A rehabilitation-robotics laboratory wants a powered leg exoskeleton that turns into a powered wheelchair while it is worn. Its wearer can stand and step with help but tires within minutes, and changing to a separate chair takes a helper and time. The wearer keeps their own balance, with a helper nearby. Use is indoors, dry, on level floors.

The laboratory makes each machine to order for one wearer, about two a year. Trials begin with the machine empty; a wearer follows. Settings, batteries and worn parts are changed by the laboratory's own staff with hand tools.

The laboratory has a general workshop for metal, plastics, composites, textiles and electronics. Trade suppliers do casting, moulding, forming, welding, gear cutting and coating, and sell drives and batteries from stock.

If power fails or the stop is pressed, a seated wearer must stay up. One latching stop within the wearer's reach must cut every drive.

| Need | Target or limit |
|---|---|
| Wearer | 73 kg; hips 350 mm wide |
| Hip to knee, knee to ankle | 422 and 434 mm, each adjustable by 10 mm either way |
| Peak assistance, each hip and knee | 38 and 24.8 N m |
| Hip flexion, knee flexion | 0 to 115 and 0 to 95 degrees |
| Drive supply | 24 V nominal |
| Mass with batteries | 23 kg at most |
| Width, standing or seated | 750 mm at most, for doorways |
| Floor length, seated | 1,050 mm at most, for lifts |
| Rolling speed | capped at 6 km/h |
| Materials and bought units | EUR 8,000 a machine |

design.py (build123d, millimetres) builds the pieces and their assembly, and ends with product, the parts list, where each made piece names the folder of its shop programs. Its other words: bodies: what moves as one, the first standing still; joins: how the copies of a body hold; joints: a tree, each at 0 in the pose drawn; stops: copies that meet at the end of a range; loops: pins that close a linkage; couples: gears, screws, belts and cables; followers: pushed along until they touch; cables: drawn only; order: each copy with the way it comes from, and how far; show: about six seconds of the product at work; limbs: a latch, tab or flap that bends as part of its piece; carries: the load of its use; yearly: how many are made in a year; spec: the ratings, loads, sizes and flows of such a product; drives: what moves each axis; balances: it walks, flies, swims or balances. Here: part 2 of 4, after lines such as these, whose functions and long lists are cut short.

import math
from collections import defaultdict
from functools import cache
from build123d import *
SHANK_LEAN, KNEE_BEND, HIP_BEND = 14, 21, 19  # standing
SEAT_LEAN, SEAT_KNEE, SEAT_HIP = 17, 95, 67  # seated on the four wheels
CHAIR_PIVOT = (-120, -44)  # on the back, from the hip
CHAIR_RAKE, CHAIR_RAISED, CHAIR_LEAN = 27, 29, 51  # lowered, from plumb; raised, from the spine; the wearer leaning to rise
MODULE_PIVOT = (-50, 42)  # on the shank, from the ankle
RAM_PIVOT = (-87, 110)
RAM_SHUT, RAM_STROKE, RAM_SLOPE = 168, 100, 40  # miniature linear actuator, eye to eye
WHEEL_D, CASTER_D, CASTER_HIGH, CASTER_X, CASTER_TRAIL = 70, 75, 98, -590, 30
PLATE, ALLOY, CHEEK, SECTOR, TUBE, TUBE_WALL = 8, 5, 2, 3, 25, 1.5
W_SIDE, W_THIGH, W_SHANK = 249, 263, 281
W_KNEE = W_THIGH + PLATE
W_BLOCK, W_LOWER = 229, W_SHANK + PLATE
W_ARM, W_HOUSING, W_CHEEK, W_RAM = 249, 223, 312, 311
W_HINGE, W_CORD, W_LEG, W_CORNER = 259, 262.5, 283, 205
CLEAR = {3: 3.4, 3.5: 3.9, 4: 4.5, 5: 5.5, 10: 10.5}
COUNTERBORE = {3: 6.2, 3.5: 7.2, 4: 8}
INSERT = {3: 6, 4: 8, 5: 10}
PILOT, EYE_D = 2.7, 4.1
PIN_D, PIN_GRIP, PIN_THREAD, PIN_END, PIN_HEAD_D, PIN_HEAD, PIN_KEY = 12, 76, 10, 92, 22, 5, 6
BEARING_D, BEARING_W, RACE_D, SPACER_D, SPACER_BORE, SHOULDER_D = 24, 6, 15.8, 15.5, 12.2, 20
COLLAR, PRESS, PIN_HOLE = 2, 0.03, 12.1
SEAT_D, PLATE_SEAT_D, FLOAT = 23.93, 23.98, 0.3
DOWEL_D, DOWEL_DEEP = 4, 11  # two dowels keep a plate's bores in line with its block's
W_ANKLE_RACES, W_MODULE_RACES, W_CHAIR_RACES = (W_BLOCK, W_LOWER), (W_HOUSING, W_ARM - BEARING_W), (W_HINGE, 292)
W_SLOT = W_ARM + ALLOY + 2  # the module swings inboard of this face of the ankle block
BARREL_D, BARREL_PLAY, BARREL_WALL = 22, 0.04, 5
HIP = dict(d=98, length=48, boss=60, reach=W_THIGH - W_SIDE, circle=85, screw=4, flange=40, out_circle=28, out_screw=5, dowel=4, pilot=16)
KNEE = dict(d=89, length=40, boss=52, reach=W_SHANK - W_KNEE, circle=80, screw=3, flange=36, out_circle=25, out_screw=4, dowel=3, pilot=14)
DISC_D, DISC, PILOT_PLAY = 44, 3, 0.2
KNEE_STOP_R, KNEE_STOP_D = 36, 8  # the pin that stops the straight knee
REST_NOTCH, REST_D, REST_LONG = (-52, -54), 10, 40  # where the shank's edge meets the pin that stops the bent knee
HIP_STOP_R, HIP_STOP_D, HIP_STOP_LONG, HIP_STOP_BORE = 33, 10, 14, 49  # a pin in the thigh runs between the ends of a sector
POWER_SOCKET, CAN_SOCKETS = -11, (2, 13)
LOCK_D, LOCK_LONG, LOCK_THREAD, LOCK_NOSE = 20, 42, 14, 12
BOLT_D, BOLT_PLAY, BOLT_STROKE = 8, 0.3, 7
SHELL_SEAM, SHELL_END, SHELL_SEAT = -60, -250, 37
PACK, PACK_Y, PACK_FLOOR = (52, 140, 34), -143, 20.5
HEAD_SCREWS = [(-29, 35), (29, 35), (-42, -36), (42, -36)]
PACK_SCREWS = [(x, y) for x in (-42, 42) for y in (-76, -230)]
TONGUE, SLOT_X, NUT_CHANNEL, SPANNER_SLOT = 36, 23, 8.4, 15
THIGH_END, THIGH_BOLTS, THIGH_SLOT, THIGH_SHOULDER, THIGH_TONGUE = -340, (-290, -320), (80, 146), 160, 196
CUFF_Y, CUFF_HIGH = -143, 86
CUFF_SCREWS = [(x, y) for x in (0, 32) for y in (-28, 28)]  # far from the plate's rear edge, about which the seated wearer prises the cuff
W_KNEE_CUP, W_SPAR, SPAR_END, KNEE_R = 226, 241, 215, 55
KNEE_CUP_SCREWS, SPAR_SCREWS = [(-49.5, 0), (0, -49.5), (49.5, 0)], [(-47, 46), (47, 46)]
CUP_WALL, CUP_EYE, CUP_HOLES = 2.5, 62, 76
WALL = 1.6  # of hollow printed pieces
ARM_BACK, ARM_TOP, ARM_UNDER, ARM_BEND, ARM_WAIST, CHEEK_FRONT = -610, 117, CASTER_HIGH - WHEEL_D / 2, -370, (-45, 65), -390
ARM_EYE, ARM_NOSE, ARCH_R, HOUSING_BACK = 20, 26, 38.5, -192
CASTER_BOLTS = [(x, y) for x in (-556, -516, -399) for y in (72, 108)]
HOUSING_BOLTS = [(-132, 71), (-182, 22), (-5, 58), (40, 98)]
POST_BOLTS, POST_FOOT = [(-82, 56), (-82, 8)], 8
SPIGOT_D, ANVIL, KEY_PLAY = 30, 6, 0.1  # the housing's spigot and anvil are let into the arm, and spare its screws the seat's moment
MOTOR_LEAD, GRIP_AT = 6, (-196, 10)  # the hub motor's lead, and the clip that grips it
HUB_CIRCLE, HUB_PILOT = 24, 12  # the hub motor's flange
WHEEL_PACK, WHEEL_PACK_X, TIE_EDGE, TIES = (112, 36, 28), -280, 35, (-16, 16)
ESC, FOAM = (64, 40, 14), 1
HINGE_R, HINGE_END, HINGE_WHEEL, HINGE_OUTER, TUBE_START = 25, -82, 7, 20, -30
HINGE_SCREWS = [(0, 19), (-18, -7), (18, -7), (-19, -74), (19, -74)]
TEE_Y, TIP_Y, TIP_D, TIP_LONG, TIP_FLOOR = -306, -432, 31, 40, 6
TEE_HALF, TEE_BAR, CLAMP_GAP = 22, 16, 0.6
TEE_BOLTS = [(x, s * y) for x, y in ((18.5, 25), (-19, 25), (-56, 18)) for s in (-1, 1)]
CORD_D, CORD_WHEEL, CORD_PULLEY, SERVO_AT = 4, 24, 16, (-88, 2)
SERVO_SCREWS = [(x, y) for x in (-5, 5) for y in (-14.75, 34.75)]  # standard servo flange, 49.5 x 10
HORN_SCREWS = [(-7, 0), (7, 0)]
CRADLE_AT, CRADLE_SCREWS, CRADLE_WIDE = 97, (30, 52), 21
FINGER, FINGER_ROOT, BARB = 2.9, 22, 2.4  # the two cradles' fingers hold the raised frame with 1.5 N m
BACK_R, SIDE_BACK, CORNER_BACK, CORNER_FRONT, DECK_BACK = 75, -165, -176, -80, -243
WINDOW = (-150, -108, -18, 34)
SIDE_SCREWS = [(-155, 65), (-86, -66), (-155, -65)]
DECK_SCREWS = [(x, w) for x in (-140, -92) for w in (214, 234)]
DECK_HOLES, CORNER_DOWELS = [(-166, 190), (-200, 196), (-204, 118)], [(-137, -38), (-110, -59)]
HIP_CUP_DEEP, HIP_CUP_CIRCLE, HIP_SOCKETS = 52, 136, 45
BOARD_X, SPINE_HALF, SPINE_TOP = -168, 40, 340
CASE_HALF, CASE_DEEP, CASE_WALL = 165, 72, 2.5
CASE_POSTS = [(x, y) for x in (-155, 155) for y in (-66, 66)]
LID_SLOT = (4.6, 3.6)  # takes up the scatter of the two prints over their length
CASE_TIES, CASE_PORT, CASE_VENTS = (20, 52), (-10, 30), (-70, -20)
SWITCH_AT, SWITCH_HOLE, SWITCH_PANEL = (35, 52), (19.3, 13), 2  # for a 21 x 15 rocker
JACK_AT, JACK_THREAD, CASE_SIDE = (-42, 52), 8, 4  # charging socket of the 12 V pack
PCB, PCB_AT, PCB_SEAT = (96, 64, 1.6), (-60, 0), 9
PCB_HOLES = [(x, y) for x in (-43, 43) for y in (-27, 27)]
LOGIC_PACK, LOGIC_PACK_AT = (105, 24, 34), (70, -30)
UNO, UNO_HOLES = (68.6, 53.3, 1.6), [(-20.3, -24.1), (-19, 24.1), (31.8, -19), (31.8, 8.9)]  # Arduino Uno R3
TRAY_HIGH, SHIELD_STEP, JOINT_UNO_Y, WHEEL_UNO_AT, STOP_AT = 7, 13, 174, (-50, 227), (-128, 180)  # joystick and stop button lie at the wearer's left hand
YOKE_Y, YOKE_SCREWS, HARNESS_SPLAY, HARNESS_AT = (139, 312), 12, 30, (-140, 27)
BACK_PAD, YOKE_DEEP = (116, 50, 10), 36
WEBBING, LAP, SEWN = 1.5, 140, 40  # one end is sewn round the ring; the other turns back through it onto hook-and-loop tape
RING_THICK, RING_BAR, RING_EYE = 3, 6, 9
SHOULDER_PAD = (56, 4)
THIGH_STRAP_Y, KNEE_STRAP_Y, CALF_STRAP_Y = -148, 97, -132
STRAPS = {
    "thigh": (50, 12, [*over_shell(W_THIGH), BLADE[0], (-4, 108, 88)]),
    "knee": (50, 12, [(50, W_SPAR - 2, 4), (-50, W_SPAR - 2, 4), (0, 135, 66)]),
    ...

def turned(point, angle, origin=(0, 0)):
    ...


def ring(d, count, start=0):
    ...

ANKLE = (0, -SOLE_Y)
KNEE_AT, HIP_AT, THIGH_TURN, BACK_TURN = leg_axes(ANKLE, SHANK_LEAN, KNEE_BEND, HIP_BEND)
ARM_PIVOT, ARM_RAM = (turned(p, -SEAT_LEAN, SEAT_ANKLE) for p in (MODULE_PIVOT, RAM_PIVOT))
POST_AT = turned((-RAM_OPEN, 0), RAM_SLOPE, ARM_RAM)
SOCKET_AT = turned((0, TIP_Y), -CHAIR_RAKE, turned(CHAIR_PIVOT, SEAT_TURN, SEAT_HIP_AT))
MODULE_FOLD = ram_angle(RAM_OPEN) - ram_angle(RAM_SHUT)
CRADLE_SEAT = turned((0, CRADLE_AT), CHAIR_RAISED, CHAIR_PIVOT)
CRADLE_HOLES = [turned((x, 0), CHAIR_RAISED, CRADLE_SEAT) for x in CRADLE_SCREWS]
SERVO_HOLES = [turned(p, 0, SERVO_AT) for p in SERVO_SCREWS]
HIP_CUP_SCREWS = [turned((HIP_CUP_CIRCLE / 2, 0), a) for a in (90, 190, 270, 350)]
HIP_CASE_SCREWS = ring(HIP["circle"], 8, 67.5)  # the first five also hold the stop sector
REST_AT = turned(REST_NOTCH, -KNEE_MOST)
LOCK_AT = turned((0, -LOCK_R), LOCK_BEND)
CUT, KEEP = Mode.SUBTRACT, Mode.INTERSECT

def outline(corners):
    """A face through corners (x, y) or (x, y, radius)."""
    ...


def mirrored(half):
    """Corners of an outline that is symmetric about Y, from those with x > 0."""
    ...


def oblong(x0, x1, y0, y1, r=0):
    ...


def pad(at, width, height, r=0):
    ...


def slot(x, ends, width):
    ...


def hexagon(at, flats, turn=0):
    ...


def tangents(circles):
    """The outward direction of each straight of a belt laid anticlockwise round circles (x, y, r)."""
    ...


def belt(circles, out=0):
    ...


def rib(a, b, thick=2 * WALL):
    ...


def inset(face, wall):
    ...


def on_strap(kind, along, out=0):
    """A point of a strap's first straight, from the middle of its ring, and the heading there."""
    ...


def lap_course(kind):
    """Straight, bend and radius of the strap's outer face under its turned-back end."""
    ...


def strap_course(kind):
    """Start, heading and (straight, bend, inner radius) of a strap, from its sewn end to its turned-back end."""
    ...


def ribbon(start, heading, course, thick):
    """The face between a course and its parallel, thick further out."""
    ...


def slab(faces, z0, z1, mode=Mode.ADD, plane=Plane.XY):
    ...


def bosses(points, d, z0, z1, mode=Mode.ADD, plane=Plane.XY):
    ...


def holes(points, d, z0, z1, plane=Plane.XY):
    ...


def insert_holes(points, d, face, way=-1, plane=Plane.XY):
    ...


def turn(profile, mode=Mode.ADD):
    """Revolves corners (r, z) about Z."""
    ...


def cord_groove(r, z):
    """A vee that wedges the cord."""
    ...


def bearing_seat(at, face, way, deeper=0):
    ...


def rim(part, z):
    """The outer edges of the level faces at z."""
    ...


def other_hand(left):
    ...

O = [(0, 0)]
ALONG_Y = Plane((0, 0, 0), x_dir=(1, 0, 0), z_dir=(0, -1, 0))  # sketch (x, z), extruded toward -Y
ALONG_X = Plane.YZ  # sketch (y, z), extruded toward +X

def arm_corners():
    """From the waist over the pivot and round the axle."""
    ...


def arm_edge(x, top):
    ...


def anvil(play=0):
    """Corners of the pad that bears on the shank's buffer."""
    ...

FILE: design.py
# Printed pieces of the wheel module


@cache
def make_wheel_housing(left=False):
    """Hollow, and closed by the arm: the wheel's arch and the seats of the pivot's bearings."""
    deep, x = W_ARM - W_HOUSING, HOUSING_BACK
    plan = outline([(x, arm_edge(x, False), 3), (x, arm_edge(x, True), 3), *arm_corners()])
    _, upper, lower, _ = anvil()
    with BuildPart() as p:
        slab(plan, 0, deep)
        slab(inset(plan, WALL), WALL, deep, CUT)
        slab(oblong(-96, 100, -40, 140), 0, 2 * WALL)
        bosses(O, 2 * (ARCH_R + WALL), 0, deep)
        bosses([ARM_PIVOT], 2 * ARM_EYE - 1, 0, deep)
        slab([rib(a, b) for a, b in ((lower, HOUSING_BOLTS[2]), (upper, HOUSING_BOLTS[3]), (upper, ARM_PIVOT), (ARM_PIVOT, HOUSING_BOLTS[2]), (ARM_PIVOT, HOUSING_BOLTS[3]), (HOUSING_BOLTS[2], O[0]), (HOUSING_BOLTS[3], O[0]), (HOUSING_BOLTS[2], POST_BOLTS[0]), (POST_BOLTS[0], O[0]), POST_BOLTS)], 0, deep)
        bosses(HOUSING_BOLTS + POST_BOLTS, 10, 0, deep)
        slab(pad((-112, arm_edge(-112, True)), 18, 14), 0, deep)
        slab(plan, 0, deep, KEEP)
        slab(outline(anvil()), 0, deep + ALLOY)
        bosses([ARM_PIVOT], SPIGOT_D, 0, deep + ALLOY)
        holes(O, 2 * ARCH_R, 0, deep)
        slab(Face(belt([(*GRIP_AT, MOTOR_LEAD / 2 + WALL), (x + 3, arm_edge(x, False) - 1, 3)])), deep - 10, deep)
        holes([GRIP_AT], MOTOR_LEAD - 0.2, 0, deep)
        slab(pad((GRIP_AT[0], GRIP_AT[1] - 4), MOTOR_LEAD - 1.5, 8), 0, deep, CUT)
        slab(pad((-112, arm_edge(-112, True)), 14, 10), 8, 17, CUT)
        insert_holes(HOUSING_BOLTS + POST_BOLTS, 4, deep)
        holes([ARM_PIVOT], SHOULDER_D, 0, deep)
        bearing_seat(ARM_PIVOT, 0, 1, FLOAT)
        bearing_seat(ARM_PIVOT, deep + ALLOY, -1, ALLOY)
        other_hand(left)
    return p.part


@cache
def make_ram_post(left=False):
    """Carries the rod's eye out to the plane of the linear actuator."""
    high = W_RAM - 5 - W_ARM - ALLOY
    with BuildPart() as p:
        slab(oblong(-130, -70, 0, 64, 5), 0, POST_FOOT)
        loft([Pos(0, 0, POST_FOOT) * oblong(-130, -86, 0, 64, 5), Pos(0, 0, high) * pad(POST_AT, 16, 16, 5)], ruled=True)
        loft([oblong(-125, -94, 4, 60, 3), Pos(0, 0, POST_FOOT + 2) * oblong(-128, -94, 3, 59, 3), Pos(0, 0, high - 12) * pad((POST_AT[0] + 10, POST_AT[1] + 4), 16, 22, 3)], ruled=True, mode=CUT)
        holes(POST_BOLTS, CLEAR[4], 0, high)
        insert_holes([POST_AT], 3, high)
        other_hand(left)
    return p.part


@cache
def make_caster_block():
    """Between arm and cheek: the caster's seat, and the socket that the chair leg stands in, flared behind and strutted to the bolts."""
    half, r = (W_CHEEK - W_ARM - ALLOY) / 2, TIP_D / 2 + 1
    seat = Pos(*SOCKET_AT) * Rot(0, 0, -CHAIR_RAKE)
    leg = Plane(seat * Rot(-90, 0, 0))
    plan = oblong(ARM_BACK, CHEEK_FRONT, ARM_UNDER, ARM_TOP, 5)
    post = CASTER_BOLTS[0][0]
    gusset = outline([(ARM_BACK + 1, ARM_UNDER + 3), (post, ARM_UNDER + 3), (post, ARM_TOP - 4), (ARM_BACK + 1, ARM_UNDER + 12)])  # on each side of the caster's nut
    with BuildPart() as p:
        slab(plan, -half, half)
        slab(inset(plan, 1.3), -half, half, CUT)
        slab(oblong(CASTER_X - 18, CASTER_X + 18, ARM_UNDER, ARM_UNDER + 8), -17, 17)
        slab(oblong(ARM_BACK + 1, CASTER_X + 34, ARM_UNDER + 1, ARM_UNDER + 4), -half, half)
        for z in (-17, 15):
            slab(gusset, z, z + 2)
        slab([oblong(x - 0.8, x + 0.8, ARM_UNDER + 1, ARM_TOP - 1) for x, _ in CASTER_BOLTS[::2]], -half, half)
        bosses(CASTER_BOLTS, 7.5, -half, half)
        slab([rib(turned((0, -3), -CHAIR_RAKE, SOCKET_AT), bolt, 2.5) for bolt in CASTER_BOLTS[2::2]], -r - 3, r + 3)
        slab(outline([(-30, -half), (-20, -half), (-2, -r - 3), (r + 3, -r - 3), (r + 3, r + 3), (-2, r + 3), (-20, half), (-30, half)]), -4, 26, plane=leg)
        slab(seat * oblong(r, r + 3, 17, 30), -half, half)
        slab(outline([(-560, ARM_TOP), (-512, ARM_TOP), (-504, ARM_TOP + 9), (-430, ARM_TOP + 9), (-430, 160), (-560, 160)]), -half, half, CUT)
        slab(outline([(-50, 3 - half), (-21, 3 - half), (-3, -r), (r, -r, r - 1), (r, r, r - 1), (-3, r), (-21, half - 3), (-50, half - 3)]), 0, 40, CUT, leg)
        slab(pad(((ARM_UNDER + ARM_TOP) / 2, 0), 22, 34, 3), CHEEK_FRONT - 3, CHEEK_FRONT, CUT, ALONG_X)
        slab([pad((CASTER_X, 0), 27, 27, 3), pad((-536, 0), 26, 40, 3), pad((-420, 0), 26, 26, 3)], -ARM_TOP, -ARM_TOP + 3, CUT, ALONG_Y)
        slab([pad((-442, 0), 70, 46, 5), pad((-536, 0), 26, 40, 3)], -ARM_UNDER - 3, -ARM_UNDER, CUT, ALONG_Y)
        holes([(CASTER_X, 0)], CLEAR[10], -ARM_UNDER - 9, -ARM_UNDER, ALONG_Y)
        holes(CASTER_BOLTS, CLEAR[4], -half, half)
    return p.part


# Chair frame


@cache
def make_tube(length):
    with BuildPart() as p:
        bosses(O, TUBE, 0, length)
        holes(O, TUBE - 2 * TUBE_WALL, 0, length)
    return p.part


def make_chair_leg():
    return make_tube(TUBE_START - TIP_Y - TIP_FLOOR)


def make_crossbar():
    return make_tube(2 * (W_LEG - TEE_BAR))


def hinge_outline():
    return outline(mirrored([(HINGE_R, HINGE_END, 5), (HINGE_R, HINGE_R, HINGE_R)]))


@cache
def make_hinge_inner_half():
    split, groove = W_LEG - W_HINGE, W_CORD - W_HINGE
    with BuildPart() as p:
        bosses(O, 2 * HINGE_R, 0, HINGE_WHEEL)
        slab(hinge_outline(), HINGE_WHEEL, split)
        cord_groove(CORD_WHEEL, groove)
        holes([(0, split)], TUBE, -TUBE_START, -HINGE_END, ALONG_Y)
        holes(O, SHOULDER_D, 0, split)
        bearing_seat((0, 0), 0, 1, FLOAT)
        holes(O, BEARING_D + 2, split - 2.3, split)
        insert_holes(HINGE_SCREWS, 3, split)
    return p.part


@cache
def make_hinge_outer_half():
    with BuildPart() as p:
        slab(hinge_outline(), 0, HINGE_OUTER)
        fillet(rim(p, HINGE_OUTER), 2)
        slab(oblong(-HINGE_R, HINGE_R, HINGE_END, TUBE_START), 0, CLAMP_GAP, CUT)
        bosses(O, BEARING_D + 1.6, -2, 0)
        holes(O, TUBE, -TUBE_START, -HINGE_END, ALONG_Y)
        holes(O, SHOULDER_D, -2, HINGE_OUTER)
        holes(O, SEAT_D, W_CHAIR_RACES[1] - W_LEG, HINGE_OUTER)
        slab(pad((0, -60), 18, 14, 1), 0, HINGE_OUTER, CUT)
        holes(HINGE_SCREWS, CLEAR[3], 0, HINGE_OUTER)
        holes(HINGE_SCREWS, COUNTERBORE[3], 14, HINGE_OUTER)
    return p.part


@cache
def make_tee_half():
    """X outward along the crossbar, Y along the leg; the pockets take a head or a nut."""
    with BuildPart() as p:
        half = [(25, 35, 5), (-25, 35, 3), (-27, 31), (-42, 31, 3), (-45, 25), (-64, 25, 3)]
        slab(outline([*half, *((c[0], -c[1], *c[2:]) for c in reversed(half))]), CLAMP_GAP / 2, TEE_HALF)
        slab(outline(mirrored([(36, 0), (36, TEE_HALF, 7)])), -80, 26, KEEP, ALONG_X)
        slab(oblong(-80, -27, -36, 36), TEE_HALF - 4, TEE_HALF, CUT)
        slab([oblong(-41, -26, s * 15, s * 28.5, 2) for s in (-1, 1)] + [oblong(15, 22.5, s * 12, s * 19, 2) for s in (-1, 1)], 0, TEE_HALF - 7, CUT)
        holes(O, TUBE, -36, 36, ALONG_Y)
        holes(O, TUBE, -80, -TEE_BAR, ALONG_X)
        holes(O, 20, 0, 26, ALONG_X)
        holes(TEE_BOLTS, CLEAR[4], 0, TEE_HALF)
        slab([hexagon(b, 7.4, 30) for b in TEE_BOLTS], 12, TEE_HALF, CUT)
    return p.part


@cache
def make_leg_tip():
    r = TIP_D / 2
    with BuildPart() as p:
        turn([(0, 0), (3, 0), (r, 2, 5), (r, TIP_LONG - 2), (r - 1.5, TIP_LONG), (TUBE / 2 + 0.65, TIP_LONG), (TUBE / 2 + 0.15, TIP_LONG - 0.5), (TUBE / 2 + 0.15, TIP_FLOOR), (0, TIP_FLOOR)])
    return p.part


@cache
def make_cradle():
    """The fork that the raised chair leg snaps into: its outer prong is a springy finger with a barb."""
    deep, leg, r, root = 46, W_LEG - W_SIDE - PLATE, TUBE / 2 + 0.2, FINGER_ROOT + 2
    under, over, slit = leg + r, leg + r + FINGER, leg + TUBE / 2 - BARB - 0.4
    finger = [(root + 4, deep), (root, over, 2), (-16, over, 1), (-16, under - 0.5), (-7.9, slit + 0.4, 0.5), (-2.7, under), (root, under, 1), (root, slit, 1)]
    fork = [(r - 3, slit), (r, slit - 4), (r, leg - r, r), (-6, leg - r), (-10, leg - 15.5)]
    with BuildPart() as p:
        slab(outline([(-10, 0), (62, 0), (62, 34, 8), *finger, *fork]), -CRADLE_WIDE / 2, CRADLE_WIDE / 2, plane=ALONG_Y)
        holes([(x, 0) for x in CRADLE_SCREWS], CLEAR[4], 0, deep)
        holes([(x, 0) for x in CRADLE_SCREWS], COUNTERBORE[4], 24, deep)
    return p.part


@cache
def make_servo_pulley():
    groove, high = 4, 8.5
    with BuildPart() as p:
        turn([(10.2, 0), (CORD_PULLEY + 1.5, 0), (CORD_PULLEY + 1.5, high, 1), (3, high), (3, 3.5), (10.2, 3.5)])
        cord_groove(CORD_PULLEY, groove)
        holes(HORN_SCREWS, CLEAR[3], 0, high)
        holes([h for h in ring(17, 6) if abs(h[1]) > 1], 4, 0, high)
    return p.part


# Printed pieces of the back


@cache
def make_corner_block(left=False):
    deep, nut = W_SIDE - W_CORNER, W_CHAIR_RACES[1] + BEARING_W - PIN_GRIP - W_CORNER
    posts = [(x, w - W_CORNER) for x, w in DECK_SCREWS]
    with BuildPart() as p:
        slab(outline([(CORNER_BACK, -BACK_R, 4), (CORNER_FRONT, -BACK_R, 2), (CORNER_FRONT, -24, 4), (WINDOW[0], -24, 6), (WINDOW[0], 46, 6), (CORNER_FRONT, 46, 4), (CORNER_FRONT, BACK_R, 2), (CORNER_BACK, BACK_R, 4)]), 0, deep)
        slab([oblong(CORNER_BACK + 3, WINDOW[0] - 3, y0, y1, 3) for y0, y1 in ((-56, -2), (2, 56))] + [oblong(-103, CORNER_FRONT - 3, -58, -27, 3)], 0, deep - 3, CUT)
        slab(oblong(-133, -99, 49, BACK_R - 3, 3), 0, deep - 14, CUT)
        holes([CHAIR_PIVOT], PIN_HOLE, 0, deep)
        holes([CHAIR_PIVOT], 26, 0, nut)
        holes(CORNER_DOWELS, DOWEL_D, deep - DOWEL_DEEP, deep)
        insert_holes(SIDE_SCREWS, 5, deep)
        insert_holes(CRADLE_HOLES, 4, deep)
        insert_holes(posts, 4, -BACK_R, 1, ALONG_Y)
        insert_holes(posts, 4, BACK_R, -1, ALONG_Y)
        other_hand(left)
    return p.part


@cache
def make_electronics_case():
    """Behind the back board, between deck and floor: X to the wearer's right, Z rearward."""
    post = CASE_POSTS[-1][0]
    with BuildPart() as p:
        slab(pad((0, 0), 2 * CASE_HALF, 2 * BACK_R, 4), 0, CASE_DEEP)
        half = [(post - 8, 2 - BACK_R), (post - 8, -58, 3), (CASE_HALF - CASE_SIDE, -58), (CASE_HALF - CASE_SIDE, 58), (post - 8, 58, 3), (post - 8, BACK_R - 2)]
        slab(outline(mirrored(half)), 2, CASE_DEEP, CUT)
        slab(pad(LOGIC_PACK_AT, LOGIC_PACK[0] + 4.6, LOGIC_PACK[1] + 4.6, 2), 0, 22)
        slab(pad(LOGIC_PACK_AT, LOGIC_PACK[0] + 0.6, LOGIC_PACK[1] + 0.6), 2, 22, CUT)
        seats = [turned(h, 0, PCB_AT) for h in PCB_HOLES]
        bosses(seats, 7.5, 0, PCB_SEAT)
        holes(seats, 4, 1, PCB_SEAT)
        insert_holes(CASE_POSTS, 4, 0, 1)
        insert_holes(CASE_POSTS, 3, CASE_DEEP)
        for way in (-1, 1):
            insert_holes([(s * post, z) for z in CASE_TIES for s in (-1, 1)], 4, way * BACK_R, -way, ALONG_Y)
        holes([(x, CASE_DEEP / 2) for x in CASE_VENTS], 24, -BACK_R, -BACK_R + 3, ALONG_Y)
        for x in (-CASE_HALF, CASE_HALF - CASE_SIDE):
            slab(pad(CASE_PORT, 40, 18, 8), x, x + CASE_SIDE, CUT, ALONG_X)
        slab(pad(SWITCH_AT, *SWITCH_HOLE), CASE_HALF - CASE_SIDE, CASE_HALF, CUT, ALONG_X)
        slab(pad(SWITCH_AT, 26, 18, 2), CASE_HALF - CASE_SIDE, CASE_HALF - SWITCH_PANEL, CUT, ALONG_X)
        holes([JACK_AT], JACK_THREAD + 0.3, CASE_HALF - CASE_SIDE, CASE_HALF, ALONG_X)
    return p.part


@cache
def make_case_lid():
    """Its two fingers keep the 12 V pack in its tray."""
    with BuildPart() as p:
        slab(pad((0, 0), 2 * CASE_HALF, 2 * BACK_R, 4), 0, CASE_WALL)
        slab(pad((0, 0), 2 * CASE_HALF - 40, 2 * BACK_R - 10, 4), 0, 0.7, CUT)
        slab([pad((LOGIC_PACK_AT[0] + x, LOGIC_PACK_AT[1]), 3, 20) for x in (-30, 30)], 2 + LOGIC_PACK[2] - CASE_DEEP, 2)
        slab([slot(PCB_AT[0] + x, (-20, 20), 3) for x in range(-36, 37, 12)], 0, CASE_WALL, CUT)
        slab([pad(at, *LID_SLOT, LID_SLOT[1] / 2) for at in CASE_POSTS], 0, CASE_WALL, CUT)
    return p.part


@cache
def make_board_tray():
    with BuildPart() as p:
        slab(pad((0, 0), UNO[0] + 5, UNO[1] + 5, 3), 0, 2.5)
        slab(pad((4, 0), 40, 34, 4), 0, 2.5, CUT)
        bosses(UNO_HOLES, 7, 0, TRAY_HIGH)
        holes(UNO_HOLES, CLEAR[3], 0, TRAY_HIGH)
    return p.part


@cache
def make_harness_yoke():
    """In plan, X forward from the spine: a flat face for the back pad, and two splayed slots for the shoulder straps."""
    width, side, half = STRAPS["shoulder"][0], BACK_PAD[0] / 2, BACK_PAD[1] / 2
    front, (x, w), inner = BOARD_X + PLATE, HARNESS_AT, YOKE_DEEP - 2.5
    with BuildPart() as p:
        slab(outline([(0, -side, 6), (YOKE_DEEP, -side), (YOKE_DEEP, side), (0, side, 6)]), -half, half)
        for s in (-1, 1):
            slab([outline([(3, s * 1.2), (28, s * 1.2, 1), (3, s * 45, 1)]), outline([(inner, s * 10, 1), (inner, s * (side - 2.5), 1), (7.5, s * (side - 2.5), 1)])], -half, half, CUT)
            slab(Pos(x - front, s * w) * Rot(0, 0, s * HARNESS_SPLAY) * oblong(-WEBBING - 1, 0, -width / 2 - 0.5, width / 2 + 0.5), -half, half, CUT)
        bosses(mirrored([(YOKE_SCREWS, 0)]), 10, 0, 12, plane=ALONG_X)
        insert_holes(mirrored([(YOKE_SCREWS, 0)]), 4, 0, 1, ALONG_X)
    return p.part


@cache
def make_distribution_board():
    with BuildPart() as p:
        slab(pad((0, 0), *PCB[:2]), 0, PCB[2])
        holes(PCB_HOLES, 3.2, 0, PCB[2])
    return p.part


@cache
def make_strap(kind):
    width = STRAPS[kind][0]
    with BuildPart() as p:
        slab(ribbon(*strap_course(kind), WEBBING), -width / 2, width / 2)
    return p.part


# Turned pieces

PIN_FIT, PIN_RELIEF = 0.01, (7.7, 3)


@cache
def make_pivot_pin():
    """Z = 0 under the head, which bears on the inner ring only."""
    r, t, end, (neck, wide) = (PIN_D - PIN_FIT) / 2, PIN_THREAD / 2, 1 - PIN_GRIP, PIN_RELIEF
    with BuildPart() as p:
        turn([(0, -PIN_END), (t - 1, -PIN_END), (t, 1 - PIN_END), (t, end - wide), (neck / 2, end - wide), (neck / 2, end), (r - 0.5, end), (r, end + 0.5), (r, 0), (SPACER_D / 2, 0), (SPACER_D / 2, 0.5), (PIN_HEAD_D / 2, 0.5), (PIN_HEAD_D / 2, PIN_HEAD - 0.8), (PIN_HEAD_D / 2 - 0.8, PIN_HEAD), (0, PIN_HEAD)])
        slab(hexagon((0, 0), PIN_KEY), -1, PIN_HEAD, CUT)
        turn([(0, -4.1), (PIN_KEY / 2, -3), (PIN_KEY / 2, 0), (0, 0)], CUT)
    return p.part


SPACERS = {
    "collar": COLLAR,
    **{name + "_sleeve": b - a - BEARING_W for name, (a, b) in dict(ankle=W_ANKLE_RACES, module=W_MODULE_RACES, chair=W_CHAIR_RACES).items()},
}


@cache
def make_spacer(kind):
    with BuildPart() as p:
        bosses(O, SPACER_D, 0, SPACERS[kind])
        holes(O, SPACER_BORE, 0, SPACERS[kind])
    return p.part


@cache
def make_module_collar():
    """Z = 0 on the bearing's inner ring; the barrel spreads the pin's load over the ankle block."""
    neck, long, r, bore = W_SLOT - W_ARM, W_LOWER - W_ARM, (BARREL_D - BARREL_PLAY) / 2, PIN_HOLE / 2
    with BuildPart() as p:
        turn([(bore, 0), (SPACER_D / 2, 0), (SPACER_D / 2, neck, 1), (r, neck), (r, long - 0.5), (r - 0.5, long), (bore, long)])
    return p.part


def output_disc(unit):
    r = (unit["pilot"] - PILOT_PLAY) / 2
    with BuildPart() as p:
        turn([(0, -5), (r - 0.5, -5), (r, -4.5), (r, 0), (DISC_D / 2, 0), (DISC_D / 2, DISC - 0.5), (DISC_D / 2 - 0.5, DISC), (0, DISC)])
        holes(ring(unit["out_circle"], 6), CLEAR[unit["out_screw"]], 0, DISC)
    return p.part


@cache
def make_hip_disc():
    return output_disc(HIP)


@cache
def make_knee_disc():
    return output_disc(KNEE)

# Bought units


def actuator_case(unit):
    """Z = 0 on the mounting face: motor, planetary stage, encoder and driver lie behind it, with the sockets at +Y."""
    r, back = unit["d"] / 2, -unit["length"]
    with BuildPart() as p:
        turn([(0, back - 1), (7, back - 1), (7, back), (r - 1.5, back), (r, back + 1.5), (r, back + 11), (r - 1, back + 11), (r - 1, back + 12), (r, back + 12), (r, -0.5), (r - 0.5, 0), (unit["boss"] / 2, 0), (unit["boss"] / 2, PLATE - 1), (unit["boss"] / 2 - 0.5, PLATE - 0.5),
              (unit["flange"] / 2 + 0.05, PLATE - 0.5), (unit["flange"] / 2 + 0.05, 0), (unit["flange"] / 2 + 4, 0), (unit["flange"] / 2 + 4, -6), (0, -6)])
        slab([pad((x, r - 1.5), wide, 9) for x, wide in ((POWER_SOCKET, 12), *((x, 8) for x in CAN_SOCKETS))], back + 1.5, back + 8.5)  # XT30, CAN in and CAN out
        holes(ring(unit["circle"], 8, 22.5), unit["screw"], -10, 0)
        holes(ring(CUP_EYE - 8, 12), 2.5, back, back + 1.5)
    return p.part


def actuator_output(unit):
    r, face = unit["flange"] / 2, unit["reach"]
    with BuildPart() as p:
        turn([(0, -5.95), (r + 3.95, -5.95), (r + 3.95, -0.05), (r, -0.05), (r, face - 0.5), (r - 0.5, face), (0, face)])
        holes(ring(unit["out_circle"], 6), unit["out_screw"], face - 11, face)
        bosses(ring(unit["out_circle"], 3, 90), unit["dowel"], face, face + 5)
    return p.part


@cache
def make_actuator(joint, part):
    return (actuator_case if part == "case" else actuator_output)(HIP if joint == "hip" else KNEE)


@cache
def make_hip_lock(part):
    """Locking solenoid with its bolt drawn back: Z = 0 on its shoulder."""
    r, nose, bolt, heel = LOCK_D / 2, LOCK_THREAD / 2, BOLT_D / 2, -20
    with BuildPart() as p:
        if part == "coil":
            turn([(0, -LOCK_LONG), (r, -LOCK_LONG, 1), (r, 0), (nose, 0), (nose, LOCK_NOSE - 0.6), (nose - 0.6, LOCK_NOSE), (0, LOCK_NOSE)])
            slab([pad((s * r, 0), 3, LOCK_D) for s in (-1, 1)], -LOCK_LONG, 10 - LOCK_LONG, CUT)
            holes(O, BOLT_D + 0.05, heel, LOCK_NOSE)
            holes(O, BOLT_D + 3.1, heel, heel + 6 + BOLT_STROKE)
        else:
            turn([(0, heel), (bolt + 1.5, heel), (bolt + 1.5, heel + 6), (bolt, heel + 6), (bolt, LOCK_NOSE + 0.2), (bolt - 0.8, LOCK_NOSE + 1), (0, LOCK_NOSE + 1)])
    return p.part


@cache
def make_hub_motor(part):
    """Z = 0 on the arm, +Z inboard."""
    r = WHEEL_D / 2
    with BuildPart() as p:
        if part == "stator":
            turn([(3.5, -4), (HUB_PILOT / 2, -4), (HUB_PILOT / 2, 0), (18, 0), (18, 7), (8, 7), (8, 12), (23, 12), (23, 52), (0, 52), (0, 4), (3.5, 4)])
            holes(ring(HUB_CIRCLE, 4, 45), 4, 0, 7)
        elif part == "rotor":
            turn([(8.05, 8), (27, 8), (27, 63), (21, 63), (20, 65), (0, 65), (0, 52.05), (23.5, 52.05), (23.5, 11.95), (8.05, 11.95)])
            holes(ring(48, 6), 3.5, 62, 63)
        else:
            turn([(26.4, 8), (r, 8, 4), (r, 63, 4), (26.4, 63)])  # stretched over the rotor
    return p.part


@cache
def make_caster(part):
    """Z = 0 on the caster block; the wheel trails toward -X."""
    axle = (-CASTER_TRAIL, CASTER_D / 2 - CASTER_HIGH)
    with BuildPart() as p:
        if part == "stem":
            turn([(0, 25), (5, 25), (5, 0), (17, 0), (17, -6, 2), (6, -6), (6, -14), (10, -14), (10, -17), (0, -17)])
        elif part == "fork":
            slab(outline([(19, -8), (-19, -8), (axle[0] - 12, axle[1] - 10, 9), (axle[0] + 8, axle[1] - 10, 9), (19, -26, 20)]), -15, 15, plane=ALONG_Y)
            slab(oblong(-60, 30, -90, -13.95), -13, 13, CUT, ALONG_Y)
            bosses(O, 40, -13.95, -6.05)
            holes(O, 12.1, -14, 0)
            bosses([axle], 8, -18, 18, plane=ALONG_Y)
        else:
            turn([(4.05, -12.9), (9, -12.9), (9, -10), (24, -8), (26, -12), (CASTER_D / 2, -12, 8), (CASTER_D / 2, 12, 8), (26, 12), (24, 8), (9, 10), (9, 12.9), (4.05, 12.9)])
    return p.part


@cache
def make_ram(part):
    """Miniature linear actuator, closed: the base eye at the origin, the rod along +X."""
    housing, mouth, nut, eye = 45, 153, 25, RAM_SHUT
    with BuildPart() as p:
        if part == "drive":
            slab(oblong(8, housing, -10, 26, 4), -9, 9)
            slab(outline([(-4.5, -4.5, 4.5), (9, -4.5), (9, 4.5), (-4.5, 4.5, 4.5)]), -4.2, 4.2)
            holes(O, EYE_D, -5, 5)
            holes(O, 11.2, nut, housing, ALONG_X)
        elif part == "tube":
            slab(pad((0, 0), 18, 16, 2), housing, mouth, plane=ALONG_X)
            holes(O, 11.2, housing, nut + RAM_STROKE + 8, ALONG_X)
            holes(O, 9.1, housing, mouth, ALONG_X)
        else:
            bosses(O, 9, nut, eye + 5, plane=ALONG_X)
            bosses(O, 11, nut, nut + 8, plane=ALONG_X)
            holes([(eye, 0)], EYE_D, -5, 5)
    return p.part


@cache
def make_servo(part):
    """Standard servo: Z = 0 on its flange, the shaft at the origin."""
    with BuildPart() as p:
        if part == "case":
            slab(pad((0, 10), 20, 40, 2), -30, 8)
            slab(pad((0, 10), 20, 56, 2), -2.5, 0)
            holes(SERVO_SCREWS, CLEAR[3], -3, 0)
            holes(O, 6, 0, 8)
            holes(O, 10, -3, 0)
        else:
            turn([(0, -2.95), (4.95, -2.95), (4.95, -0.05), (2.95, -0.05), (2.95, 9.5), (10, 9.5), (10, 13), (2.7, 13), (2.7, 15), (0, 15)])
            holes(HORN_SCREWS, 3, 9, 13)
    return p.part


@cache
def make_cord():
    with BuildPart() as p:
        path = belt([(*CHAIR_PIVOT, CORD_WHEEL), (*SERVO_AT, CORD_PULLEY)])
        sweep(Face(Wire.make_circle(CORD_D / 2 - 0.02, Plane(path @ 0, z_dir=path % 0))), path)
    return p.part


@cache
def make_pack(size, cells=6):
    with BuildPart() as p:
        slab(pad((0, 0), *size[:2]), 0, size[2])
        fillet(p.edges(), 3)
        seams = [pad((min(size[:2]) * (k / cells - 0.5), 0), 0.8, max(size) + 2) for k in range(1, cells)]
        slab([Rot(0, 0, 90 * (size[0] > size[1])) * seam for seam in seams], size[2] - 0.5, size[2], CUT)
    return p.part


@cache
def make_foam_pad(under, thick=FOAM):
    with BuildPart() as p:
        slab(pad((0, 0), *under[:2], 3), 0, thick)
    return p.part


@cache
def make_speed_controller():
    with BuildPart() as p:
        slab(pad((0, 0), *ESC[:2], 2), 0, 5)
        slab(pad((0, 0), 44, 34, 1), 5, ESC[2])
        bosses([(y, 9.5) for y in (-12, 0, 12)], 9, 20, 32, plane=ALONG_X)
        slab([pad((-27, y), 6, 14) for y in (-9, 9)], 5, 11)
    return p.part


@cache
def make_cable_tie():
    """Round the wheel pack, the arm and the speed controller: X up the arm's face, Y outward."""
    edge, r, over = TIE_EDGE - 2, 1, ALLOY + FOAM + WHEEL_PACK[2] - 3
    rounds = [(edge + 2.7, ALLOY / 2, ALLOY / 2), (WHEEL_PACK[1] / 2 - 3, over, 3), (3 - WHEEL_PACK[1] / 2, over, 3), (-edge - 1.8, ALLOY - 0.2, 0.2), (-edge - 1.8, 0.2, 0.2), *((x, r - ESC[2] - FOAM, r) for x in (-17, 17))]
    with BuildPart() as p:
        slab(Face(belt(rounds, 1.2)), -2.3, 2.3)
        slab(pad((edge + 8, ALLOY / 2), 6, 7, 1), -3.5, 3.5)
        slab(outline([(edge + 9, 2), (edge + 45, -8), (edge + 45, -6.8), (edge + 9, 3.2)]), -2.3, 2.3)
        slab(Face(belt(rounds)), -4, 4, CUT)
    return p.part


@cache
def make_strap_ring(width):
    """X along the strap, Z across it."""
    with BuildPart() as p:
        slab(pad((0, 0), RING_EYE + 2 * RING_BAR, width + 12, 5), -RING_THICK / 2, RING_THICK / 2, plane=ALONG_Y)
        slab(pad((0, 0), RING_EYE + RING_THICK, width + 2), -RING_THICK / 2, RING_THICK / 2, CUT, ALONG_Y)
        slab([pad((s * (RING_EYE + RING_BAR) / 2, 0), RING_BAR, RING_THICK, RING_THICK / 2) for s in (-1, 1)], -width / 2 - 1, width / 2 + 1)
    return p.part


@cache
def make_strap_tape(kind):
    """Hook tape and loop tape, pressed together."""
    width, (start, heading) = STRAPS[kind][0], on_strap(kind, -RING_EYE / 2 - RING_BAR, WEBBING + RING_THICK)
    with BuildPart() as p:
        slab(ribbon(start, heading + 180, [lap_course(kind)], RING_THICK), -width / 2, width / 2)
    return p.part


@cache
def make_shoulder_pad():
    (width, thick), circles = SHOULDER_PAD, STRAPS["shoulder"][2]
    (chest, nape, *_), r = tangents(circles), circles[1][2] - thick
    with BuildPart() as p:
        slab(ribbon(turned((r, -120), chest, circles[1]), chest + 90, [(120, (nape - chest) % 360, r), (50, 0, 0)], thick), -width / 2, width / 2)
    return p.part


@cache
def make_power_plug():
    """A mated pair of XT60 plugs, along Z."""
    with BuildPart() as p:
        slab(outline([(-8, -4), (5.5, -4), (8, -1.5), (8, 1.5), (5.5, 4), (-8, 4)]), -12, 12)
        for z in (-8, -5, 5, 8):
            slab([oblong(-5, 4, y - 0.4, y + 0.4) for y in (-4, 4)], z - 0.6, z + 0.6, CUT)
    return p.part


@cache
def make_balance_plug():
    with BuildPart() as p:
        slab(pad((0, 0), 18, 4), -4, 4)
        slab([pad((2.5 * k, 0), 0.8, 0.8) for k in range(-3, 4)], 1, 4, CUT)
    return p.part


def headers(z0, z1, width, mode=Mode.ADD):
    slab([pad((8, s * 24.1), 44 + width - 2.5, width) for s in (-1, 1)], z0, z1, mode)


@cache
def make_controller(kind):
    """Arduino Uno, and the shields that plug into it and into each other."""
    with BuildPart() as p:
        slab(pad((0, 0), *UNO[:2], 1), 0, UNO[2])
        if kind != "uno":
            headers(UNO[2] + 8.5 - SHIELD_STEP, 0, 2.5)
            headers(UNO[2] + 2.5 - SHIELD_STEP, 0, 0.73)
        if kind == "joystick":
            slab(pad((-16, 0), 18, 18), UNO[2], 12)
            with Locations((-16, 0, 12)):
                add(Solid.revolve(Plane.XZ.location * outline([(0, 0), (12, 0), (10, 6, 6), (4, 9), (4, 13), (10, 13, 1), (10, 17, 2), (0, 18)]), 360, Axis.Z))
            bosses([turned(b, 0, (17, 0)) for b in ring(24, 4)], 9, UNO[2], 10)
        else:
            headers(UNO[2], UNO[2] + 8.5, 2.5)
            headers(UNO[2] + 2.5, UNO[2] + 8.5, 0.7, CUT)
            slab([oblong(-40, -24, 5, 17), oblong(-36, -22, -20, -11), oblong(-2, 26, -15, -6)] if kind == "uno" else [oblong(-36, -24, -14, 14), oblong(0, 12, -4, 4)], UNO[2], UNO[2] + 10)
        if kind == "uno":
            holes(UNO_HOLES, 3.2, 0, UNO[2])
    return p.part


@cache
def make_stop_button():
    """16 mm mushroom switch: Z = 0 on the deck."""
    with BuildPart() as p:
        turn([(0, -34), (8, -34), (8, 0), (11, 0), (11, 8), (6, 8), (6, 12), (16, 12), (16, 20, 4), (0, 22)])
    return p.part


@cache
def make_main_switch():
    """Snap-in rocker: Z = 0 on the panel."""
    with BuildPart() as p:
        slab(pad((0, 0), 21, 15, 1), 0, 2)
        slab(outline([(-8, 2), (8, 2), (8, 5), (0, 3), (-8, 2.5)]), -5, 5, plane=ALONG_Y)
        slab([pad((0, 0), 15, 12.7)], -11, 0)
        slab(pad((0, 0), 19, 12.7), -1.5, 0)
        for s in (-1, 1):
            slab(outline([(s * 7, -11), (s * 7.9, -11), (s * 10.1, -SWITCH_PANEL - 0.03), (s * 9.3, -SWITCH_PANEL - 0.03)]), -3, 3, plane=ALONG_Y)
            slab(pad((s * 3.5, 0), 0.8, 4.8), -17, -11)
    return p.part


# Standard parts


@cache
def make_screw(kind, d, length):
    head, high, key = {"ISO4762": ({3: 5.5, 4: 7, 5: 8.5}, d, {3: 2.5, 4: 3, 5: 4}), "ISO7380": ({3: 5.7, 4: 7.6, 5: 9.5}, 0.55 * d, {3: 2, 4: 2.5, 5: 3}),
                       "ISO10642": ({3: 6.7, 4: 9}, 0, {3: 2, 4: 2.5}), "TAPPING": ({3.5: 6.6}, 2.9, {3.5: 2.5})}[kind]
    r, shank = head[d] / 2, [(0, -length), (0.38 * d, -length), (d / 2, 0.12 * d - length)]
    with BuildPart() as p:
        if kind == "ISO10642":
            turn([*shank, (d / 2, d / 2 - r), (r, 0), (0, 0)])
        elif kind == "ISO4762":
            turn([*shank, (d / 2, 0), (r, 0), (r, 0.9 * high), (0.9 * r, high), (0, high)])
        else:
            turn([*shank, (d / 2, 0), (r, 0), (r, 0.2 * high), (0.8 * r, 0.75 * high, d / 2), (0.42 * r, high), (0, high)])
        slab(hexagon((0, 0), key[d]), high - 0.44 * d, high, CUT)
    return p.part


@cache
def make_shoulder_screw(length):
    with BuildPart() as p:
        turn([(0, -length - 6), (1.5, -length - 6), (1.5, -length), (2, -length), (2, 0), (3.5, 0), (3.5, 3), (0, 3)])
        slab(hexagon((0, 0), 2), 1, 3, CUT)
    return p.part


@cache
def make_nut(d):
    flats, body, high = {4: (7, 3.2, 5), 5: (8, 4.7, 6.2), 10: (16, 8.4, 11.4)}[d]
    with BuildPart() as p:
        slab(hexagon((0, 0), flats, 30), 0, body)
        bosses(O, 0.92 * flats, body, high)
        holes(O, d, 0, high)
    return p.part


@cache
def make_charging_socket():
    with BuildPart() as p:
        turn([(0, -13), (3.25, -13), (3.25, -8), (JACK_THREAD / 2, -8), (JACK_THREAD / 2, 0), (5, 0), (5, 2), (2.8, 2), (2.8, -7), (1, -7), (1, 1), (0, 1)])
    return p.part


@cache
def make_socket_nut():
    with BuildPart() as p:
        slab(hexagon((0, 0), 13), 0, 4)
        holes(O, JACK_THREAD, 0, 4)
    return p.part


@cache
def make_ring(bore, d, z0, z1):
    """Inserts, washers and bearing rings."""
    with BuildPart() as p:
        bosses(O, d, z0, z1)
        holes(O, bore, z0, z1)
    return p.part


@cache
def make_stop_pin(d, length):
    with BuildPart() as p:
        turn([(0, 0), (0.4 * d, 0), (d / 2, d / 10), (d / 2, length - d / 10), (0.4 * d, length), (0, length)])
    return p.part


# Where each copy stands, what it moves with, and in which order it goes in

SIDE_VIEW = Plane((0, 0, 0), x_dir=(0, -1, 0), z_dir=(-1, 0, 0)).location
RIGHT, LEFT = 1, -1
HAND = {RIGHT: "right", LEFT: "left"}


def frame(at, angle=0):
    return SIDE_VIEW * Pos(*at) * Rot(0, 0, angle)


F_BACK = frame(HIP_AT, BACK_TURN)
F_CHAIR = F_BACK * Pos(*CHAIR_PIVOT) * Rot(0, 0, CHAIR_RAISED - 180)
F_THIGH, F_SPAR = frame(HIP_AT, THIGH_TURN), frame(KNEE_AT, THIGH_TURN)
F_KNEE, F_SHANK, F_FOOT = frame(KNEE_AT, -SHANK_LEAN), frame(ANKLE, -SHANK_LEAN), frame(ANKLE)
F_MODULE = F_SHANK * Pos(*MODULE_PIVOT) * Rot(0, 0, SEAT_LEAN - MODULE_FOLD) * Pos(-ARM_PIVOT[0], -ARM_PIVOT[1])
RAM_LINE = (F_SHANK.inverse() * F_MODULE * Pos(*POST_AT)).position - Vector(*RAM_PIVOT)
F_RAM = F_SHANK * Pos(*RAM_PIVOT) * Rot(0, 0, math.degrees(math.atan2(RAM_LINE.Y, RAM_LINE.X)))
F_HIP_CASE = F_BACK * Rot(0, 0, -HIP_SOCKETS)
F_WHEEL_PACK = F_MODULE * Pos(WHEEL_PACK_X, arm_edge(WHEEL_PACK_X, False)) * Rot(0, 0, math.degrees(math.atan(arm_edge(1, False) - arm_edge(0, False)))) * Pos(0, TIE_EDGE)
F_REAR = F_BACK * Pos(BOARD_X, 0, 0) * Rot(0, -90, 0)
F_DECK = F_BACK * Pos(0, BACK_R, 0) * Rot(-90, 0, 0)
F_SWITCH = F_REAR * Plane((CASE_HALF, *SWITCH_AT), x_dir=(0, 1, 0), z_dir=(1, 0, 0)).location
F_JACK = F_REAR * Plane((CASE_HALF, *JACK_AT), x_dir=(0, 1, 0), z_dir=(1, 0, 0)).location
F_FLOOR = F_DECK * Pos(0, 0, -2 * BACK_R - PLATE)
FLIP = Rot(0, 180, 0)

PLACES, BODIES, JOINS, CABLES, NAMED = defaultdict(list), defaultdict(list), [], [], {}


def point(f, x=0, y=0, z=0):
    return [round(v, 3) for v in (f * Pos(x, y, z)).position]


def way(f, x=0, y=0, z=1):
    return [round(v, 6) for v in ((f * Pos(x, y, z)).position - f.position).normalized()]


def out(f, s, w, points=O, facing=1):
    """Places at W on side s, their Z outward (or inward)."""
    return [f * Pos(*p, s * w) * (Location() if s * facing > 0 else FLIP) for p in points]


def handed(f, s, w):
    return [f * Pos(0, 0, s * w)]


def flat(f, s, w, thick=PLATE):
    return [f * Pos(0, 0, w if s == RIGHT else -w - thick)]


def across(f, s, y):
    """For a piece that is drawn as a section across its link."""
    return [f * Pos(0, y, 0) * Rot(90 * s, 0, 0)]


def upon(f, z, points, facing=1):
    return out(f, RIGHT, z, points, facing)


SCREW_NAMES = {"ISO4762": "Cap screw", "ISO7380": "Button screw", "ISO10642": "Countersunk screw", "TAPPING": "Thread-forming screw"}
STANDARD = {}


class Bench:
    """A sub-assembly: its steps in order."""

    def __init__(self, name, body):
        self.name, self.body, self.steps = name, body, []

    def copy(self, piece, place, body=None):
        PLACES[piece].append(place)
        name = f"{piece}-{len(PLACES[piece])}"
        BODIES[body or self.body].append(name)
        return name

    def step(self, names, source, travel=80):
        self.steps.append({"put": names, **({"from": source, "travel": travel} if source else {})})

    def put(self, piece, places, source=None, travel=80, body=None):
        names = [self.copy(piece, place, body) for place in places]
        self.step(names, source, travel)
        return names[0] if len(names) == 1 else names

    def unit(self, parts, source=None, travel=80):
        names = [self.copy(*part) for part in parts]
        self.step(names, source, travel)
        return names

    def thread_on(self, piece, places, how="threaded"):
        names = [self.copy(piece, place) for place in places]
        self.steps += [{"put": [name], "in_place": how} for name in names]
        return names[0] if len(names) == 1 else names

    def take(self, other, source=None, travel=120):
        self.steps.append({"group": other.name, "steps": other.steps})
        self.step(["@" + other.name], source, travel)

    def standard(self, piece, code, places, travel, body=None):
        STANDARD[piece] = code
        return self.put(piece, places, way(places[0]), travel, body)

    def screws(self, kind, d, length, places, body=None, travel=None):
        """Those that go into an insert or a tapped hole get thread locker."""
        size = f"{d}x{length}" if kind == "TAPPING" else f"M{d}x{length}"
        return self.standard(f"{SCREW_NAMES[kind]} {size}", f"{kind} {size}", places, travel or length + 40, body)

    def nuts(self, d, places, body=None):
        return self.standard(f"Lock nut M{d}", f"ISO10511 M{d}", places, 45, body)

    def inserts(self, host, d, places):
        names = self.standard(f"Insert M{d}", f"INSERT M{d}x{INSERT[d]}", places, 20)
        JOINS.extend([name, host, "press"] for name in (names if len(places) > 1 else [names]))  # melted in

    def pins(self, piece, host, d, length, places):
        """Dowel pins, pressed into a plate."""
        names = self.standard(piece, f"ISO2338 {d}x{length}", places, length + 20)
        JOINS.extend([name, host, "press"] for name in (names if len(places) > 1 else [names]))
        return names

    def bearing(self, host, place, source, pin_body):
        STANDARD["Bearing outer ring"] = STANDARD["Bearing inner ring"] = "BEARING 6901"
        outer, _ = self.unit([("Bearing outer ring", place), ("Bearing inner ring", place, pin_body)], source, 30)
        JOINS.append([outer, host, "press"])

    def pin(self, f, s, at, w, body):
        """A pivot pin from outside, its head at W, with washer and lock nut."""
        self.put("Pivot pin", out(f, s, w, [at]), way(f, z=s), 110, body)
        self.standard("Washer M10", "ISO7089 M10", out(f, s, w - PIN_GRIP, [at], -1), 40, body)
        self.nuts(10, out(f, s, w - PIN_GRIP - 2, [at], -1), body)


def printed(name, body, piece, places):
    bench = Bench(name, body)
    return bench, bench.put(piece, places)


def strap(bench, place, kind, over):
    """Its end is sewn round the ring, and the tapes are sewn on, before it is threaded."""
    middle, heading = on_strap(kind, 0, WEBBING + RING_THICK / 2)
    name = bench.thread_on(f"{kind.capitalize()} strap", [place])
    loop = bench.copy(f"Strap loop {STRAPS[kind][0]}", place * Pos(*middle) * Rot(0, 0, heading))
    bench.steps.append({"put": [loop], "along": name})
    tape = bench.thread_on(f"{kind.capitalize()} strap tape", [place])
    JOINS.extend([[tape, name, "sew"], *([name, other, "tie"] for other in (loop, *over))])
    return name


def shells(bench, f, s, w):
    outward = way(f, z=s)
    for piece, screws in (("Head shell", HEAD_SCREWS), ("Pack shell", PACK_SCREWS)):
        name = bench.put(piece, out(f, s, w), outward)
        bench.screws("ISO4762", 3, 35, out(f, s, w + SHELL_SEAT, screws))
    return name, bench.put("Joint pack", out(f, s, w + PACK_FLOOR, [(0, PACK_Y)]), outward)


def output_screws(bench, f, s, w, joint, body):
    unit = HIP if joint == "hip" else KNEE
    bench.put(f"{joint.capitalize()} disc", out(f, s, w + PLATE), way(f, z=s), body=body)
    bench.screws("ISO4762", unit["out_screw"], 20, out(f, s, w + PLATE + DISC, ring(unit["out_circle"], 6)), body, 70)


def cradle_frame(s):
    return F_BACK * Pos(*CRADLE_SEAT, s * (W_SIDE + PLATE)) * Rot(0, 0, CHAIR_RAISED) * Rot(0 if s == RIGHT else 180, 0, 0)


def fit_side(s):
    """A side plate with hip lock, hip actuator, stop, chair servo, cradle and corner block."""
    hand, f, face = HAND[s], F_BACK, W_SIDE + PLATE
    b, outward, inward = Bench(f"{hand} side", "back"), way(f, z=s), way(f, z=-s)
    plate = b.put("Hip side plate", flat(f, s, W_SIDE))
    seat = out(f, s, W_SIDE, [LOCK_AT])[0]
    NAMED[hand, "lock"] = b.unit([("Hip lock coil", seat), ("Hip lock bolt", seat, f"{hand} bolt")], inward)
    NAMED[hand, "hip"] = b.unit([("Hip actuator case", out(F_HIP_CASE, s, W_SIDE)[0]), ("Hip actuator output", out(F_THIGH, s, W_SIDE)[0], f"{hand} thigh")], inward)
    b.screws("ISO7380", 4, 16, out(f, s, face, HIP_CASE_SCREWS[5:]))
    NAMED[hand, "hip stop"] = b.put("Hip stop", flat(f, s, face, SECTOR), outward)
    b.screws("ISO7380", 4, 20, out(f, s, face + SECTOR, HIP_CASE_SCREWS[:5]))
    c, host = printed(f"{hand} hip cup", "back", "Hip cup", out(f, s, W_SIDE - HIP_CUP_DEEP))
    c.inserts(host, 4, out(f, s, W_SIDE, HIP_CUP_SCREWS))
    b.take(c, inward)
    b.screws("ISO7380", 4, 16, out(f, s, face, HIP_CUP_SCREWS))
    seat = out(f, s, W_SIDE, [SERVO_AT])[0]
    NAMED[hand, "servo"] = b.unit([("Servo case", seat), ("Servo horn", seat, f"{hand} pulley")], inward)
    b.screws("ISO4762", 3, 10, out(f, s, W_SIDE - 2.5, SERVO_HOLES, -1))
    NAMED[hand, "pulley"] = b.put("Servo pulley", [seat * Pos(0, 0, 9.5)], outward, body=f"{hand} pulley")
    b.screws("ISO7380", 3, 8, upon(seat, 18, HORN_SCREWS), f"{hand} pulley")
    c, host = printed(f"{hand} corner", "back", f"Corner block {hand}", handed(f, s, W_CORNER))
    c.inserts(host, 5, out(f, s, W_SIDE, SIDE_SCREWS))
    c.inserts(host, 4, out(f, s, W_SIDE, CRADLE_HOLES))
    posts = [(x, -s * w) for x, w in DECK_SCREWS]
    c.inserts(host, 4, upon(F_DECK, 0, posts))
    c.inserts(host, 4, upon(F_FLOOR, PLATE, posts, -1))
    b.take(c, inward)
    b.pins("Dowel", plate, DOWEL_D, 2 * PLATE, out(f, s, W_SIDE - PLATE, CORNER_DOWELS))
    b.screws("ISO7380", 5, 16, out(f, s, face, SIDE_SCREWS[:2]))
    NAMED[hand, "cradle"] = b.put("Cradle", [cradle_frame(s)], outward)
    b.screws("ISO4762", 4, 40, out(f, s, face + 24, CRADLE_HOLES))
    return b


def fit_controller(b, f, shields):
    up = way(f)
    b.put("Board tray", [f], up)
    below = b.put("Arduino Uno", [f * Pos(0, 0, TRAY_HIGH)], up)
    b.screws("ISO7380", 3, 16, upon(f, TRAY_HIGH + UNO[2], UNO_HOLES))
    for k, shield in enumerate(shields, 1):
        above = b.put(shield, [f * Pos(0, 0, TRAY_HIGH + k * SHIELD_STEP)], up, 40)
        JOINS.append([above, below, "press"])
        below = above


F_JOINT_UNO, F_WHEEL_UNO = F_REAR * Pos(0, JOINT_UNO_Y, 0), F_DECK * Pos(*WHEEL_UNO_AT, PLATE) * Rot(0, 0, 180)


def fit_back():
    b, up, rear, ahead = Bench("back", "back"), way(F_DECK), way(F_REAR), way(F_REAR, z=-1)
    ties = [(BOARD_X - z, s * CASE_POSTS[-1][0]) for z in CASE_TIES for s in (-1, 1)]
    shelf_screws = ties + [(x, s * w) for x, w in DECK_SCREWS for s in (-1, 1)]
    c, host = printed("case", "back", "Electronics case", [F_REAR])
    c.inserts(host, 4, upon(F_REAR, 0, CASE_POSTS, -1))
    c.inserts(host, 3, upon(F_REAR, CASE_DEEP, CASE_POSTS))
    c.inserts(host, 3, upon(F_REAR * Pos(*PCB_AT), PCB_SEAT, PCB_HOLES))
    c.inserts(host, 4, upon(F_DECK, 0, ties))
    c.inserts(host, 4, upon(F_FLOOR, PLATE, ties, -1))
    c.put("Distribution board", [F_REAR * Pos(*PCB_AT, PCB_SEAT)], rear)
    c.screws("ISO7380", 3, 8, upon(F_REAR * Pos(*PCB_AT), PCB_SEAT + PCB[2], PCB_HOLES), travel=80)
    JOINS.append([c.put("Main switch", [F_SWITCH], way(F_SWITCH), 30), host, "snap"])
    c.standard("Charging socket", "JACK 5.5x2.1", [F_JACK], 30)
    c.standard("Socket nut", f"ISO4035 M{JACK_THREAD}x1", upon(F_JACK, -CASE_SIDE, O, -1), 20)
    c.put("Back board", [F_REAR * Pos(0, 0, -PLATE)], ahead)
    c.screws("ISO7380", 4, 16, upon(F_REAR, -PLATE, CASE_POSTS, -1))
    b.put("Floor plate", [F_FLOOR])
    b.take(c, up)
    b.screws("ISO7380", 4, 16, upon(F_FLOOR, 0, ties, -1))
    for s in HAND:
        b.take(fit_side(s), way(F_BACK, z=s))
        b.screws("ISO7380", 4, 16, upon(F_FLOOR, 0, [(x, -s * w) for x, w in DECK_SCREWS], -1))
    c = Bench("deck", "back")
    c.put("Deck", [F_DECK])
    c.put("Stop button", [F_DECK * Pos(*STOP_AT, PLATE)], up)
    c.put("Ring nut", upon(F_DECK, 0, [STOP_AT], -1), way(F_DECK, z=-1))
    b.take(c, up, 300)
    b.screws("ISO7380", 4, 16, upon(F_DECK, PLATE, shelf_screws))
    b.put("Logic pack", [F_REAR * Pos(*LOGIC_PACK_AT, 2)], rear)
    wire_back(b)
    b.put("Case lid", [F_REAR * Pos(0, 0, CASE_DEEP)], rear)
    b.screws("ISO7380", 3, 8, upon(F_REAR, CASE_DEEP + CASE_WALL, CASE_POSTS))
    yokes = []
    for k, y in enumerate(YOKE_Y):
        c, host = printed(f"yoke {k + 1}", "back", "Harness yoke", across(F_BACK * Pos(BOARD_X + PLATE, 0, 0), RIGHT, y))
        spots = [(s * YOKE_SCREWS, y) for s in (-1, 1)]
        c.inserts(host, 4, upon(F_REAR, -PLATE, spots))
        b.take(c, ahead)
        b.screws("ISO7380", 4, 16, upon(F_REAR, 0, spots))
        JOINS.append([b.put("Back pad", upon(F_REAR, -PLATE - YOKE_DEEP, [(0, y)], -1), ahead), host, "glue"])
        yokes.append(host)
    fit_controller(b, F_JOINT_UNO, ["CAN shield", "Joystick shield"])
    fit_controller(b, F_WHEEL_UNO, ["Joystick shield"])
    for s in HAND:
        place = F_BACK * Pos(HARNESS_AT[0], 0, s * HARNESS_AT[1]) * Rot(0, -s * HARNESS_SPLAY, 0)
        name = strap(b, place, "shoulder", yokes)
        JOINS.append([b.thread_on("Shoulder pad", [place]), name, "sew"])
    return b


def fit_thigh(s):
    hand, face = HAND[s], W_KNEE + PLATE
    body, outward, inward = f"{hand} thigh", way(F_THIGH, z=s), way(F_THIGH, z=-s)
    b = Bench(body, body)
    plate = b.put("Lower thigh plate", out(F_SPAR, s, W_KNEE))
    NAMED[hand, "knee pin"] = b.pins("Knee stop pin", plate, KNEE_STOP_D, 16, out(F_SPAR, s, W_KNEE, [(0, KNEE_STOP_R)]))
    NAMED[hand, "rest pin"] = b.pins("Knee rest pin", plate, REST_D, REST_LONG, out(F_SPAR, s, W_LOWER - REST_LONG, [REST_AT]))
    NAMED[hand, "knee"] = b.unit([("Knee actuator case", out(F_SPAR, s, W_KNEE)[0]), ("Knee actuator output", out(F_KNEE, s, W_KNEE)[0], f"{hand} shank")], inward)
    b.screws("ISO10642", 3, 16, out(F_SPAR, s, face, ring(KNEE["circle"], 8, 22.5)))
    c, housing = printed(f"{hand} knee housing", body, "Knee housing", out(F_SPAR, s, W_KNEE_CUP))
    c.inserts(housing, 3, out(F_SPAR, s, W_KNEE, KNEE_CUP_SCREWS + SPAR_SCREWS))
    b.take(c, inward)
    b.screws("ISO10642", 3, 14, out(F_SPAR, s, face, KNEE_CUP_SCREWS + SPAR_SCREWS))
    c = Bench(f"{hand} upper thigh", body)
    upper = c.put("Upper thigh plate" if s == RIGHT else "Upper thigh plate left", handed(F_THIGH, s, W_THIGH))
    NAMED[hand, "hip pin"] = c.pins("Hip stop pin", upper, HIP_STOP_D, HIP_STOP_LONG, out(F_THIGH, s, W_SIDE + PLATE + 0.5, [(0, -HIP_STOP_R)]))
    b.take(c, way(F_THIGH, 0, 1, 0), 160)
    bolts = [(x * SLOT_X, y) for y in THIGH_BOLTS for x in (-1, 1)]
    b.screws("ISO7380", 5, 30, out(F_THIGH, s, face, bolts))
    b.standard("Washer M5", "ISO7089 M5", out(F_THIGH, s, W_THIGH, bolts, -1), 45)
    b.nuts(5, out(F_THIGH, s, W_THIGH - 1, bolts, -1))
    c, cuff = printed(f"{hand} thigh cuff", body, "Thigh cuff", across(F_THIGH, s, CUFF_Y))
    spots = [(x, CUFF_Y + y) for x, y in CUFF_SCREWS]
    c.inserts(cuff, 5, out(F_THIGH, s, W_THIGH, spots))
    NAMED[hand, "cuff"] = cuff
    b.take(c, inward)
    b.screws("ISO7380", 5, 16, out(F_THIGH, s, W_KNEE, spots))
    shell, pack = shells(b, F_THIGH, s, W_THIGH)
    strap(b, *across(F_THIGH, s, THIGH_STRAP_Y), "thigh", [shell, pack])
    strap(b, *across(F_SPAR, s, KNEE_STRAP_Y), "knee", [housing])
    return b
